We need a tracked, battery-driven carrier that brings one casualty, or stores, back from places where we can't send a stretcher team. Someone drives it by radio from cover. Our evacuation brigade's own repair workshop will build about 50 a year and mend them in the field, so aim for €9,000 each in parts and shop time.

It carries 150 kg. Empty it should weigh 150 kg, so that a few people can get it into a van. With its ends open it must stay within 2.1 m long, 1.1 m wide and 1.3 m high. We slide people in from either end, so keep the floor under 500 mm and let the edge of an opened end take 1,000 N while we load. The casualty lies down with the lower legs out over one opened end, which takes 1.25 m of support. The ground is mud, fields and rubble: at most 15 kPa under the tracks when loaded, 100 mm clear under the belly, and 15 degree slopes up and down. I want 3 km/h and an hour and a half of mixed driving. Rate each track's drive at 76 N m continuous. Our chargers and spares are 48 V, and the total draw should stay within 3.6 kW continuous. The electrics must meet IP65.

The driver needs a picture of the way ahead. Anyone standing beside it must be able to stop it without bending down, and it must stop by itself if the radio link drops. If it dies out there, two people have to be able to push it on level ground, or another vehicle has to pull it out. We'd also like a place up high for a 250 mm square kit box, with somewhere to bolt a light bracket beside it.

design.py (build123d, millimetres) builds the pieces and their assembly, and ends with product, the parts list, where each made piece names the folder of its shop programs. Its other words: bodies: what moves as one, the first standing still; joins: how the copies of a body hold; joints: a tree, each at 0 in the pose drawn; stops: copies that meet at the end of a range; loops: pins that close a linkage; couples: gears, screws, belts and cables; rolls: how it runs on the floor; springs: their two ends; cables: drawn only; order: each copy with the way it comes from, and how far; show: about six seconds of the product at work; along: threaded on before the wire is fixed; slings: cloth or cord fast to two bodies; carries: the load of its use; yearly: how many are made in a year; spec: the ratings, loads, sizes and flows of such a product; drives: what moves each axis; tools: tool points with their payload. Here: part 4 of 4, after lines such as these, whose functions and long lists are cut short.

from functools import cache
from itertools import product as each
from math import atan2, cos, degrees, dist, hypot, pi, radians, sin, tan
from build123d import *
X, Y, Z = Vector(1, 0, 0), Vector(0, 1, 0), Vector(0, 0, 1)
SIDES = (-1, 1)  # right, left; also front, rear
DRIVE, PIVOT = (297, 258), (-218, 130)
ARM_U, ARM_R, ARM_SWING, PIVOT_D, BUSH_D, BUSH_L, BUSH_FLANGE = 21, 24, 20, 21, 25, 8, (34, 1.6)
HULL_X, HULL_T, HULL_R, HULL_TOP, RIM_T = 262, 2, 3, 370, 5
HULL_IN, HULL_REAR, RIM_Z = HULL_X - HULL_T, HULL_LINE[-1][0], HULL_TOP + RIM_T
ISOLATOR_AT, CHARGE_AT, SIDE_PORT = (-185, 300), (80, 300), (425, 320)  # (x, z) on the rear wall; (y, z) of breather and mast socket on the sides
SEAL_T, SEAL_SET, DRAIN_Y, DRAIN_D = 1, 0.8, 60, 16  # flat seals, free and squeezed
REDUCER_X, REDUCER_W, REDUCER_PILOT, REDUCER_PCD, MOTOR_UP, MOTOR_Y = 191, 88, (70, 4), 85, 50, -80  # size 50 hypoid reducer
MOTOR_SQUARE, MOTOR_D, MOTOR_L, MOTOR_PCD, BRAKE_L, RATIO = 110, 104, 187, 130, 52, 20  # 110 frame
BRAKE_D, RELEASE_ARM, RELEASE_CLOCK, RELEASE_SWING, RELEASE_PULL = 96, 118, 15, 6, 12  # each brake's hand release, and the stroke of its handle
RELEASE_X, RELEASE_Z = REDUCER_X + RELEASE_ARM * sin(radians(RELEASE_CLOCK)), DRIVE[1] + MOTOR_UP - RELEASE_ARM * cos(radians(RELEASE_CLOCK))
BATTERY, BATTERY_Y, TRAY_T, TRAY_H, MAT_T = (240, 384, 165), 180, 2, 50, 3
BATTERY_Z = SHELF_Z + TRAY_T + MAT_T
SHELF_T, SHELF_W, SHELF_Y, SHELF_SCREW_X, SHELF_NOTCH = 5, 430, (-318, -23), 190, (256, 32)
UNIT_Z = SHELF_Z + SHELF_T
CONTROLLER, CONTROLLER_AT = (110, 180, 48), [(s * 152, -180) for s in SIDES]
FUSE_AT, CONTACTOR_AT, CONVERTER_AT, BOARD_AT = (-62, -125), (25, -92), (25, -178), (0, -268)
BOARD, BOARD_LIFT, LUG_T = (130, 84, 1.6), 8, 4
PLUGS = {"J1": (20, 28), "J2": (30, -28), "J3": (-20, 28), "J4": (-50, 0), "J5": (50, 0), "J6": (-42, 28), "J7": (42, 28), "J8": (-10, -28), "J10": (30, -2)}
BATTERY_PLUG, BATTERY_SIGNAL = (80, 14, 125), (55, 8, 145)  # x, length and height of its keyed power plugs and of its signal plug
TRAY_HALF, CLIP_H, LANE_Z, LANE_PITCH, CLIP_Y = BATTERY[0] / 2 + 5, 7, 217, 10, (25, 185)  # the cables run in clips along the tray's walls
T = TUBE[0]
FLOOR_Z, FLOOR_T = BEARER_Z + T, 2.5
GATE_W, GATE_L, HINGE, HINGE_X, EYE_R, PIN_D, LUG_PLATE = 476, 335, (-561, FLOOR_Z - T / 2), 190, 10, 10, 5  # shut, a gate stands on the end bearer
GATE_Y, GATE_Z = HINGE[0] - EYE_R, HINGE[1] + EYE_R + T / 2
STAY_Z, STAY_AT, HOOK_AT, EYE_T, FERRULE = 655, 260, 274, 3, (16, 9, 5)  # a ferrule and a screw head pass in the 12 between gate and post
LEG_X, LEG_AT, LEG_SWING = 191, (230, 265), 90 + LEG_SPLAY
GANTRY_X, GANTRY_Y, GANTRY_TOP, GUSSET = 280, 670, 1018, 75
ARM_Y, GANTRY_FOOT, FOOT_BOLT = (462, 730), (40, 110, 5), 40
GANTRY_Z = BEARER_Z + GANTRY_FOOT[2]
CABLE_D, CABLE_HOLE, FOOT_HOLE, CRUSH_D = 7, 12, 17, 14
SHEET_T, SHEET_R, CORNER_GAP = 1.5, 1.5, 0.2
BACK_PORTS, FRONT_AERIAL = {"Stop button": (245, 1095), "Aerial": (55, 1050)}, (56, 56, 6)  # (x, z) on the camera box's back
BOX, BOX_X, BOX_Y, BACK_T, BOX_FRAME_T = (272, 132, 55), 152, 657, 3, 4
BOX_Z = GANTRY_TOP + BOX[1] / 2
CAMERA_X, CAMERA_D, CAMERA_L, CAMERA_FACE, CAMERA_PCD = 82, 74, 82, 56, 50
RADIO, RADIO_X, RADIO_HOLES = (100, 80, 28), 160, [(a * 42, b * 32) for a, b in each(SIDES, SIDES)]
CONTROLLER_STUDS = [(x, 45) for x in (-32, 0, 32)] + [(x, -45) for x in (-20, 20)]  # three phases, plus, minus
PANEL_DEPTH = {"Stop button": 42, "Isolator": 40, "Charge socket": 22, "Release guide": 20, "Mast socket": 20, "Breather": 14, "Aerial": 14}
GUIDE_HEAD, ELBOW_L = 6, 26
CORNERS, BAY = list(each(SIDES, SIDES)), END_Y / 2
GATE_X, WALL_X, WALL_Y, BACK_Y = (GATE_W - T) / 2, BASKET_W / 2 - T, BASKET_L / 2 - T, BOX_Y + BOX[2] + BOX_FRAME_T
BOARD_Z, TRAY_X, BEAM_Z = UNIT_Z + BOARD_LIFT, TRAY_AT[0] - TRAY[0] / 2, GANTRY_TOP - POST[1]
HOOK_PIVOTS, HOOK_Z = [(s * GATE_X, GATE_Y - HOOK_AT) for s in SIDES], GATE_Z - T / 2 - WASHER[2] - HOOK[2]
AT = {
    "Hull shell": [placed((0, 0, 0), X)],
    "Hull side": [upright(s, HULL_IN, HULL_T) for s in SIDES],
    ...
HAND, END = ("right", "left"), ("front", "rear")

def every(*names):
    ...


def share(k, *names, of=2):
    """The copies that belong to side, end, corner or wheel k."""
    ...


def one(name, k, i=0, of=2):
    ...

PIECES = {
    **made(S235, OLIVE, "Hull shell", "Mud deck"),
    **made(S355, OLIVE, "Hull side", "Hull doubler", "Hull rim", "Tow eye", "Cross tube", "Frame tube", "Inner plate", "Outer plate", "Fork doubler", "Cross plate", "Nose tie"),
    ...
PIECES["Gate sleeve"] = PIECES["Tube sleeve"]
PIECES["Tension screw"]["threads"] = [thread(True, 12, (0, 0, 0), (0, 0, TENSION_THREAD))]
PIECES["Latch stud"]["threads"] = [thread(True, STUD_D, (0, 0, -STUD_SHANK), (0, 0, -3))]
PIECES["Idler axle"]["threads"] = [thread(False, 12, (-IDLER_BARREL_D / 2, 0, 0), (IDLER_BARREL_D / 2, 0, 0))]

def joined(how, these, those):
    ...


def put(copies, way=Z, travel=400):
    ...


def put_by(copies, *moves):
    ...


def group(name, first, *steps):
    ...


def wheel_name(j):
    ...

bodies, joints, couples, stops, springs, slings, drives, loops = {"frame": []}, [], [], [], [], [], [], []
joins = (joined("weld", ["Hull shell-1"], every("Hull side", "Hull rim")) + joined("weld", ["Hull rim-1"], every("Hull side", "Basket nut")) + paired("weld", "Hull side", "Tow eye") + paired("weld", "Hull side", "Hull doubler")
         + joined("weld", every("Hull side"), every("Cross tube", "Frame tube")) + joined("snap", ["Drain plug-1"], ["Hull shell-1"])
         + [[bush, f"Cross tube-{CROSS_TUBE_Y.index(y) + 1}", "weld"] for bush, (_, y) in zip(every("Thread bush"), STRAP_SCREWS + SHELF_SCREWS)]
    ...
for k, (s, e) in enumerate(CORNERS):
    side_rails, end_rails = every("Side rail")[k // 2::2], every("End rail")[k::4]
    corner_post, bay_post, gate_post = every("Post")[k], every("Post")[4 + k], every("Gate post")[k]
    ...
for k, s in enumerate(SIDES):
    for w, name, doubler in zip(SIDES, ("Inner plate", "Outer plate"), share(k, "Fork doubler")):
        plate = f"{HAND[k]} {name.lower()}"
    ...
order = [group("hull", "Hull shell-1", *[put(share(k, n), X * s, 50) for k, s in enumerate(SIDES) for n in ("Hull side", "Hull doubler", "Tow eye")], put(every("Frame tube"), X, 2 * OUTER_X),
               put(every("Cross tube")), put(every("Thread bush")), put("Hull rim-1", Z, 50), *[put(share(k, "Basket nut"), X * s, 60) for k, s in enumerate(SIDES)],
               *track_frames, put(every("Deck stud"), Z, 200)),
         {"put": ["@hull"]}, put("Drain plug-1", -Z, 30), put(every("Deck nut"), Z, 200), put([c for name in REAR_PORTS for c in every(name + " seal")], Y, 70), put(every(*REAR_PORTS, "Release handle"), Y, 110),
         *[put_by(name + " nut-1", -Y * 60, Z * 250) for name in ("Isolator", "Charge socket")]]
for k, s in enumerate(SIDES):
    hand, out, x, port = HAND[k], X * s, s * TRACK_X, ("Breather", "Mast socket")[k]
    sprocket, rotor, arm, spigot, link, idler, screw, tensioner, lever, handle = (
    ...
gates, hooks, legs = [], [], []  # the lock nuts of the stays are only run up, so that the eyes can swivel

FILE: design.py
for k, e in enumerate(SIDES):
    gate, ties, sides, rails = f"{END[k]} gate", share(k, "Gate tie"), share(k, "Gate side"), share(k, "Gate rail")
    bodies[gate] = share(k, "Gate rail", "Gate side", "Gate lug", "Gate mesh", "Gate tie", "Mesh washer", "Mesh screw", "Gate screw", "Gate nut", "Gate sleeve", "Stop pin", "Hook screw", "Hook washer", "Wave washer", "Hook nut",
                         "Leg lug", "Leg stop", "Leg washer", "Disc spring")
    # A hand swings the gate; open it hangs in its two stays or stands on its legs, and shut its two hooks hold it
    joints += [{"name": gate, "type": "hinge", "on": "frame", "moves": gate, "at": [0, -e * HINGE[0], HINGE[1]], "axis": [e, 0, 0], "range": [0, 90], "holds_by": "hand"}]
    stops += [{"joint": gate, "at": 90, "between": [rails[0], one("End bearer", k)]}]
    slings += [[stay, "frame", gate] for stay in share(k, "Stay")]
    joins += [[bush, side, "weld"] for bush, side in zip(share(k, "Gate sleeve", "Stop pin"), 3 * sides)]
    joins += joined("weld", rails, sides) + joined("weld", share(k, "Gate lug"), rails[:1]) + joined("weld", share(k, "Basket lug"), share(k, "End bearer"))
    joins += joined("tie", ties[:4], rails[1:]) + joined("tie", ties[4:6], sides[:1]) + joined("tie", ties[6:], sides[1:])
    joins += [[lug, other, "weld"] for lug, other in zip(2 * share(k, "Leg lug"), sides + share(k, "Leg stop"))]
    gates += [group(gate, rails[0], put(sides, Y * e, 30), put(rails[1], Y * e, 30), put(share(k, "Gate lug", "Stop pin", "Leg lug"), -Z, 30),
                    *[put(pin, Y * (-e * w), 30) for pin, w in zip(share(k, "Leg stop"), SIDES)],
                    *[put(bush, way, 30) for bush, way in zip(share(k, "Gate sleeve"), (X * e, X * -e, Z, Z))], put(share(k, "Gate mesh"), Z, 30), {"put": ties, "in_place": "tied"},
                    *[put(share(k, n), Z, 50) for n in ("Mesh washer", "Mesh screw", "Hook screw")], *[put(share(k, n), -Z, 40) for n in ("Hook washer", "Gate hook", "Wave washer", "Hook nut", "Latch loop")]),
              put("@" + gate, Z, 450), put(share(k, "Stay"), Y * e + Z, 500)]
    for i, w in enumerate(SIDES):
        out, hook = X * (-e * w), f"{gate} hook {'ab'[i]}"
        bodies[hook] = [one("Gate hook", k, i), *share(k, "Latch loop")[i:]]
        joints += [{"name": hook, "type": "hinge", "on": gate, "moves": hook, "at": [out.X * GATE_X, -e * (GATE_Y - HOOK_AT), HOOK_Z], "axis": [0, 0, w], "range": [0, 90], "after": {gate: 90},
                    "holds_by": [one("Wave washer", k, i), one("Gate hook", k, i)]}]
        stops += [{"joint": hook, "at": at, "between": [one("Gate hook", k, i), other]} for at, other in ((0, one("Stop pin", k, i)), (90, every("Latch stud")[CORNERS.index((-e * w, e))]))]
        hooks += [hook]
        gates += [put_by(one("Hinge pin", k, i), out * 25, -Z * 80), put(one("Hinge clip", k, i), -Z, 80), put_by(one("Post screw", k, i), -out * 60, Z * 150), put_by(one("Post nut", k, i), out * 30, Y * e * 400),
                  put(one("Gate screw", k, i), out, 280), put_by(one("Gate nut", k, i), -out * 30, -Z * 100)]
    for i, w in enumerate(SIDES):
        leg, pivot = f"{gate} leg {'ab'[i]}", Plane(AT["Leg lug"][2 * k + i])
        tube, foot, nut, bolt, pin, *rings = share(2 * k + i, "Gate leg", "Leg foot", "Leg nut", "Leg bolt", "Leg stop", "Leg washer", "Disc spring", of=4)
        bodies[leg] = [tube, foot, nut, bolt]
        # The leg is swung out before the gate is lowered, and the load then presses it onto its stop. The disc springs' friction keeps it folded.
        joints += [{"name": leg, "type": "hinge", "on": gate, "moves": leg, "at": list(pivot.origin), "axis": list(pivot.z_dir), "range": [0, LEG_SWING], "after": {gate: 90}, "holds_by": [rings[0], tube]}]
        stops += [{"joint": leg, "at": at, "between": [tube, pin]} for at in (0, LEG_SWING)]
        legs += [leg]
        gates += [group(leg, tube, put(foot, -pivot.x_dir, 30), put(nut, pivot.x_dir, 40)), put("@" + leg, -Z, 100), *[put(ring, -Z, 100) for ring in rings],
                  put_by(bolt, pivot.z_dir * 35, -Z * 100)]  # 0.4 of a turn past snug, with thread locker

order += [
    group("equipment", "Equipment plate-1", put(every("Motor controller", "Main fuse", "Contactor", "Converter", "Board spacer"), Z, 50), put(every("Unit screw"), Z, 100), put("Control board-1", Z, 100), put(every("Board screw"), Z, 100)),
    put("@equipment"), put(every("Plate screw")), group("battery tray", "Battery tray-1", put("Battery mat-1", Z, 60), *[put(share(k, "Cable clip"), X * s, 30) for k, s in enumerate(SIDES)]),
    put("@battery tray"), group("battery", "Battery-1", put("Battery pad-1", Z, 20)), put("@battery"), put("Battery strap-1"), put(every("Strap screw")),
    group("lid", "Lid-1", put("Lid gasket-1", -Z, 20), put(every("Lid spacer"), -Z, 20)), put("@lid"), put(every("Lid washer")), put(every("Lid screw")),
    group("basket", "End bearer-1", put(every("Runner"), -Z, 50), put(["End bearer-2", *every("Bearer", "Floor bearer")], Z, 50), put(every("Basket tab", "Gantry arm"), -Z, 50),
          put(every("Crush sleeve"), Z, 50), put(every("Basket lug"), -Z, 80), put(every("End rail")[:4], Z, 50), put(every("Side rail")[:2], Z, 50), put(every("Floor ledge"), -Z, 80),
          put(every("Post", "Middle post", "Gate post"), Z, 50),
          put(every("End rail")[4:], Z, 50), put(every("Side rail")[2:], Z, 50),
          *[put(bush, way, 25) for bush, way in zip(every("Tube sleeve"), [X * s for s, _ in CORNERS] + [X * -s for s, _ in CORNERS] + [Y * e for _, e in CORNERS])], put("Floor-1"), put(every("Floor screw")),
          *[step for k, (_, e) in enumerate(CORNERS) for step in (put(every("Latch stud")[k], Y * e, 240), put_by(every("Stud nut")[k], Y * -e * 30, Z * 120))],
          put(every("Side mesh", "End mesh")), {"put": every("Rail tie", "Post tie", "End tie", "Corner tie"), "in_place": "tied"}, put(every("Mesh clamp")),
          *[step for k, s in enumerate(SIDES) for step in (put(share(k, "Clamp bolt"), X * s, 90), put_by(share(k, "Clamp spacer"), X * -s * 50, Z * 320), put_by(share(k, "Clamp nut"), X * -s * 30, Z * 320))], *gates,
          put("Arm grommet-1", Z, 400), put_by("Arm plug-1", -Y * 20, -Z * 60)),
    put("@basket", Z, 100), put(every("Basket screw")),
    group("gantry", "Gantry beam-1", put(every("Gantry post"), -Z, 30), put(every("Gantry foot"), -Z, 30), put(every("Gusset"), -Y, 100), put("Tray-1", Z, 30),
          group("box", "Camera box-1", put(every("Clinch nut"), Y, 80), put("Box frame-1", Y, 30)), put("@box", Z, 80),
          put_by("Mast bush-1", Z * 60, -X * 40, Y * 300), *[put(share(k, "Beam plug"), X * s, 30) for k, s in enumerate(SIDES)], put(every("Square washer"), -X, 30), put(every("Tray bolt"), -X, 40), put_by(every("Tray nut"), X * 18, Z * 150),
          put(every("Camera", "Camera face"), -Y, 100), put(every("Camera screw"), Y, 320), put("Camera hood-1", -Y, 110), put(every("Hood screw"), Y, 320),
          group("box cover", "Box cover-1", put("Front aerial-1", Y, 20)), put("@box cover", -Y, 110), put(every("Cover screw"), -Y, 110),
          group("box back", "Box back-1", put("Radio-1", -Y, 30), put(every("Radio screw"), Y, 30), put([name + " seal-1" for name in BACK_PORTS], Y, 30), put(every(*BACK_PORTS), Y, 60),
                put([name + " nut-1" for name in BACK_PORTS], -Y, 60)), put("@box back", Y, 280), put(every("Back screw"), Y, 250)),
    put("@gantry", Z, 400), *[put_by(share(k, "Gantry bolt"), Z * 60, X * s * 300) for k, s in enumerate(SIDES)], put(every("Gantry nut"), -Z, 300)]


def cable(d, colour, *corners, bend=4):
    """A cable along straight runs, with a bend of so many diameters' radius at each corner."""
    p = [Vector(c) for c in corners]
    ways = [(b - a).normalized() for a, b in zip(p, p[1:])]
    points = [(p[0], ways[0])]
    for corner, a, b in zip(p[1:], ways, ways[1:]):
        back = max(d, bend * d * tan(radians(a.get_angle(b)) / 2))
        points += [(corner - a * back, a), (corner + b * back, b)]
    return {"d": d, "finish": colour + " rubber", "through": [["frame", list(at), list(way)] for at, way in points + [(p[-1], ways[-1])]]}


def over(a, b, z):
    """Up from a to the height z, across, and down to b."""
    return a, (*a[:2], z), (*b[:2], z), b


def on_unit(at, x, y, z):
    return at[0] + x, at[1] + y, UNIT_Z + z


def plug(name):
    return on_unit(BOARD_AT, *PLUGS[name], BOARD_LIFT + BOARD[2])


def at_height(point, z):
    return *point[:2], z


STUD_TOP, SOCKET_TOP = CONTROLLER[2] + 8, CONTROLLER[2] + 10
BATTERY_FRONT = BATTERY_Y - BATTERY[1] / 2
POLE_X, POLE_Y, POLE_Z = BATTERY_PLUG[0], BATTERY_FRONT - BATTERY_PLUG[1], BATTERY_Z + BATTERY_PLUG[2]
SIGNAL = (BATTERY_SIGNAL[0], BATTERY_FRONT - BATTERY_SIGNAL[1], BATTERY_Z + BATTERY_SIGNAL[2])
FUSE_IN, FUSE_OUT = (on_unit(FUSE_AT, 0, y, 36) for y in (24, -24))
CONTACTOR_IN = on_unit(CONTACTOR_AT, -14, 0, 68)
TERMINAL_Y, PANEL_Y, BACK_FACE, RADIO_Y = HULL_REAR - 30, HULL_REAR + SEAL_SET, BACK_Y + SHEET_T + SEAL_SET, BACK_Y - 15
LANE_X, LANE_Y, INNER_LANE_X, (LOW_Z, HIGH_Z) = TRAY_HALF + CLIP_H, -70, 85, (LANE_Z + s * LANE_PITCH / 2 for s in SIDES)
MOTOR_Z, BRAKE_Y = DRIVE[1] + MOTOR_UP, DRIVE[0] + MOTOR_Y - MOTOR_L - BRAKE_L

SWITCH_X, SWITCH_Y, SWITCH_Z = (REDUCER_X - 18, REDUCER_X - 41), BRAKE_Y - 33, (MOTOR_Z + 34, MOTOR_Z - 8)  # the stop loop's leads at the brakes' covers
LEADS_X, LEADS_Y, LEADS_Z = REDUCER_X - 9, BRAKE_Y + BRAKE_L + 10, MOTOR_Z - MOTOR_D / 2 - 8
MAST_END, (STOP_X, STOP_Z), (AERIAL_X, AERIAL_Z) = (RADIO_X + RADIO[0] / 2, RADIO_Y, BOX_Z - 22), BACK_PORTS["Stop button"], BACK_PORTS["Aerial"]


def to_isolator(z, offset):
    """Along the right lane, and up to a terminal."""
    x = ISOLATOR_AT[0] + offset
    return (-LANE_X, LANE_Y, z), (-LANE_X, TERMINAL_Y - 45, z), (x, TERMINAL_Y, z), (x, TERMINAL_Y, ISOLATOR_AT[1] - 13.6)


def to_left_lane(name, z):
    """From a plug of the board, between converter and controller."""
    start = plug(name)
    return start, *[(*p, z + LANE_PITCH) for p in (start[:2], (INNER_LANE_X, start[1]), (INNER_LANE_X, LANE_Y - 25))], (LANE_X, LANE_Y, z)


def to_mast_socket(z, offset):
    """Along the left lane, and up to the socket."""
    y = SIDE_PORT[0] + offset
    return (LANE_X, y, z), (LANE_X, y, SIDE_PORT[1]), (HULL_X + SEAL_SET - PANEL_DEPTH["Mast socket"], y, SIDE_PORT[1])


# Supply rails
#   48 V, 100 A: battery, main fuse, isolator (16 mm2), contactor, both motor controllers (10 mm2). Each controller draws 45 A at most, and gives its motor 80 A for seconds.
#     The charging socket goes to the battery's protection board, which limits and cuts the charge.
#   12 V, 10 A: the converter, fed from behind the isolator, to J1 of the control board (3.4 A in use). J8 passes 1 A through the mast socket and up the mast cable, to the radio and on to the camera.
#   12 V behind the stop button (J2, fused 4 A, normally closed), 2.4 A: the contactor's coil and both brakes. It runs in series through the switch of each brake's hand release,
#     under the brake's cover, and in two of the mast cable's six cores to the button on the camera box.
#     With the button pressed, a release handle pulled, or the mast cable cut or unplugged, the contactor cuts the 48 V from the controllers, and the brakes' springs act.
#   5 V, 30 mA: the board's regulator U1, for the microcontroller U2 and the tilt sensor U3.
# Heat: loaded, level driving leaves some 130 W in the hull. It goes through the bearing housings, the equipment plate and the frame tubes to 1.6 m2 of sheet, which warms by 10 K.
#   A 15 degree climb leaves 370 W; 100 m of it warm the windings by 10 K. The controllers cut the current back at 110 C in a motor, and the board halves the speed at 50 C in the battery.
# Drivers and inputs
#   Each motor: its own controller, by three 6 mm2 phase leads; its Hall sensors and thermistor by a six-core lead to that controller's keyed socket.
#   Right and left controller: filtered speed, direction and enable from J6 and J7, tacho and fault back. Right and left brake (0.9 A): Q2 and Q3, by J4 and J5. Contactor (0.5 A): Q1, by J3.
#   Battery: its voltage and its thermistor on J10; the radio sends both to the driver.
#   Tilt sensor U3, on the board: on descents from 8 degrees, the board halves the speed, whichever end leads.
#   Radio: serial line on J8, in the mast cable. Camera and both aerials: their own leads to the radio. The dipole covers the rear and the sides, the patch the front.
cables = [
    cable(8, "red", (-POLE_X, POLE_Y, POLE_Z), at_height(FUSE_IN, POLE_Z), FUSE_IN),
    cable(8, "red", FUSE_OUT, at_height(FUSE_OUT, FUSE_OUT[2] + 55), *to_isolator(HIGH_Z, 5)),
    cable(8, "red", *to_isolator(LOW_Z, -5)[::-1], *[(FUSE_AT[0] + 7, LANE_Y, z) for z in (LOW_Z, CONTACTOR_IN[2] + 35)], at_height(CONTACTOR_IN, CONTACTOR_IN[2] + 35), CONTACTOR_IN),
    cable(7, "black", (CHARGE_AT[0], BATTERY_Y + BATTERY[1] / 2 + 8, CHARGE_AT[1]), (CHARGE_AT[0], PANEL_Y - PANEL_DEPTH["Charge socket"], CHARGE_AT[1])),
    cable(3, "red", on_unit(CONTACTOR_AT, -15, -7, 63), on_unit(CONVERTER_AT, -15, 22, 63), on_unit(CONVERTER_AT, -15, 22, 24)),
    cable(3, "black", (POLE_X, POLE_Y + 7, POLE_Z - 9), (POLE_X, POLE_Y + 7, UNIT_Z + 65), on_unit(CONVERTER_AT, 25, 22, 55), on_unit(CONVERTER_AT, 25, 22, 24)),
    cable(4, "grey", *over(on_unit(CONVERTER_AT, -5, -22, 24), plug("J1"), UNIT_Z + 50)),
    cable(4, "grey", plug("J3"), at_height(plug("J3"), UNIT_Z + 30), (-32, plug("J3")[1] + 30, UNIT_Z + 30), (-32, CONTACTOR_AT[1], UNIT_Z + 30), on_unit(CONTACTOR_AT, -27, 0, 30)),
    cable(4, "grey", plug("J10"), at_height(plug("J10"), SIGNAL[2]), (SIGNAL[0], LANE_Y, SIGNAL[2]), SIGNAL),
    # The stop loop: J2, the right and the left brake's release switch, the mast socket.
    cable(4, "grey", plug("J2"), at_height(plug("J2"), LOW_Z), *[(plug("J2")[0], SHELF_Y[0], z) for z in (LOW_Z + 30, SWITCH_Z[0])], *[(-REDUCER_X, y, SWITCH_Z[0]) for y in (LANE_Y, BRAKE_Y)]),
    cable(4, "grey", *[(s * SWITCH_X[0], y, SWITCH_Z[0]) for s in SIDES for y in (SWITCH_Y, BRAKE_Y)[::s]]),
    cable(4, "grey", (SWITCH_X[1], BRAKE_Y, SWITCH_Z[1]), *[(LANE_X + 15, BRAKE_Y - 20, z) for z in (SWITCH_Z[1], LOW_Z)], (LANE_X, 0, LOW_Z), *to_mast_socket(LOW_Z, 4)),
    cable(CABLE_D, "black", *to_left_lane("J8", HIGH_Z), *to_mast_socket(HIGH_Z, -2)),
    # The mast cable runs inside the gantry's left arm, round its front crush sleeve, and up inside the post.
    cable(CABLE_D, "black", (GANTRY_X, SIDE_PORT[0], SIDE_PORT[1] + ELBOW_L), *[(GANTRY_X, y, RIM_Z + T / 2) for y in (SIDE_PORT[0], ARM_Y[0] + 60)],
          *[(GANTRY_X + 13.5, GANTRY_Y - FOOT_BOLT - a, RIM_Z + 5.2) for a in (40, 8)], *[(GANTRY_X + 0.5, GANTRY_Y + 1, z) for z in (RIM_Z + 5.2, GANTRY_Z + 50)],
          *[(GANTRY_X - 1, GANTRY_Y, z) for z in (BEAM_Z - 50, MAST_END[2])], (MAST_END[0] + 25, *MAST_END[1:]), MAST_END, bend=3),
    cable(4, "black", (MAST_END[0], MAST_END[1] - 6, MAST_END[2]), (STOP_X, BACK_FACE - 35, MAST_END[2]), (STOP_X, BACK_FACE - 35, STOP_Z - 9.5)),
    cable(4, "black", (CAMERA_X, BOX_Y, BOX_Z), (CAMERA_X, RADIO_Y, BOX_Z), (RADIO_X - RADIO[0] / 2, RADIO_Y, BOX_Z)),
    cable(2.5, "black", (AERIAL_X, BACK_FACE - PANEL_DEPTH["Aerial"], AERIAL_Z), *[(x, BOX_Y + 16, AERIAL_Z) for x in (AERIAL_X, RADIO_X - 30)], (RADIO_X - 30, BACK_Y - RADIO[2], AERIAL_Z)),
    cable(2.5, "black", *[(RADIO_X + 40, y, BOX_Z) for y in (BOX_Y + FRONT_AERIAL[2], BACK_Y - RADIO[2])])]
for s, hand, at, brake, command in zip(SIDES, HAND, CONTROLLER_AT, ("J4", "J5"), ("J6", "J7")):
    plus, minus = (on_unit(at, s * x, y, STUD_TOP) for x, y in CONTROLLER_STUDS[3:])
    pole_x, hall = POLE_X + s * 3.6, on_unit(at, s * 18, 0, SOCKET_TOP)
    cables += [
        cable(7, "red", *over(on_unit(CONTACTOR_AT, 14 + s * 3.6, 0, 68), plus, UNIT_Z + 105)),
        cable(7, "black", (pole_x, POLE_Y, POLE_Z), (pole_x, 2 * LANE_Y, POLE_Z), at_height(minus, POLE_Z), minus),
        *[cable(5, "orange", *[on_unit(at, s * x, y + run, STUD_TOP - 4) for run in (7, 35)], *[(s * (LEADS_X + x / 4.5), v, LEADS_Z) for v in (BRAKE_Y, LEADS_Y)]) for x, y in CONTROLLER_STUDS[:3]],
        cable(5, "grey", hall, at_height(hall, UNIT_Z + 82), *[(s * (LEADS_X + 14), *p) for p in ((LANE_Y - 30, UNIT_Z + 82), (LANE_Y + 25, LEADS_Z), (LEADS_Y, LEADS_Z))]),
        cable(4, "grey", *over(plug(command), on_unit(at, -s * 18, 0, SOCKET_TOP), UNIT_Z + 82)),
        cable(4, "grey", plug(brake), at_height(plug(brake), MOTOR_Z + 17), *[(s * REDUCER_X, *p) for p in ((LANE_Y - 20, MOTOR_Z + 17), (LANE_Y + 20, MOTOR_Z), (BRAKE_Y, MOTOR_Z))]),
        {"d": 2, "finish": "stainless steel", "through": [[f"{hand} {body}", [s * RELEASE_X, y, RELEASE_Z], [0, 1, 0]]
                                                          for body, y in (("brake lever", BRAKE_Y + BRAKE_L / 2 + 4), ("brake release", PANEL_Y - PANEL_DEPTH["Release guide"] - RELEASE_PULL - 4))]}]

product = {
    "name": "Tracked casualty evacuation carrier",
    "yearly": 50,
    "pieces": PIECES, "bodies": bodies, "joins": joins, "joints": joints, "couples": couples, "loops": loops, "stops": stops, "springs": springs, "slings": slings, "drives": drives, "cables": cables, "order": order,
    "rolls": {"along": [0, -1, 0], "wheels": [[wheel_name(j), every("Tyre")[j]] for j in (0, 9)], "driven_by": wheel_name(0)},
    "tools": [{"on": "Floor-1", "at": [0, 0, FLOOR_Z + FLOOR_T], "payload_kg": 150}],
    "carries": [{"on": ["Floor-1"], "newtons": 1500}, {"on": ["Gate rail-2"], "newtons": 1000}],
    "show": [{"move": {"front gate": 90, "rear gate": 90}, "seconds": 1},
             {"move": dict.fromkeys(hooks, 90), "seconds": 0.5},
             {"move": {"right track": 360, "left track": 360}, "seconds": 1.4, "steady": True},
             {"move": {"right track": 540, "left track": 540, "right swing arm": ARM_SWING, "left swing arm": ARM_SWING}, "seconds": 0.7, "steady": True},
             {"move": {"right track": 720, "left track": 720, "right swing arm": 0, "left swing arm": 0}, "seconds": 0.7, "steady": True},
             {"move": dict.fromkeys(legs, LEG_SWING), "seconds": 0.7},
             {"move": dict.fromkeys(hooks, 0), "seconds": 0.5},
             {"move": {"front gate": 0, "rear gate": 0}, "seconds": 1.2}],
    "spec": {"grams": 150000, "size": [None, None, GANTRY_TOP + BOX[1]], "volts": 48, "watts": 3600, "ip": 65,
             "loads": [{"joint": f"{hand} track", "newton_metres": 76} for hand in HAND]},
}
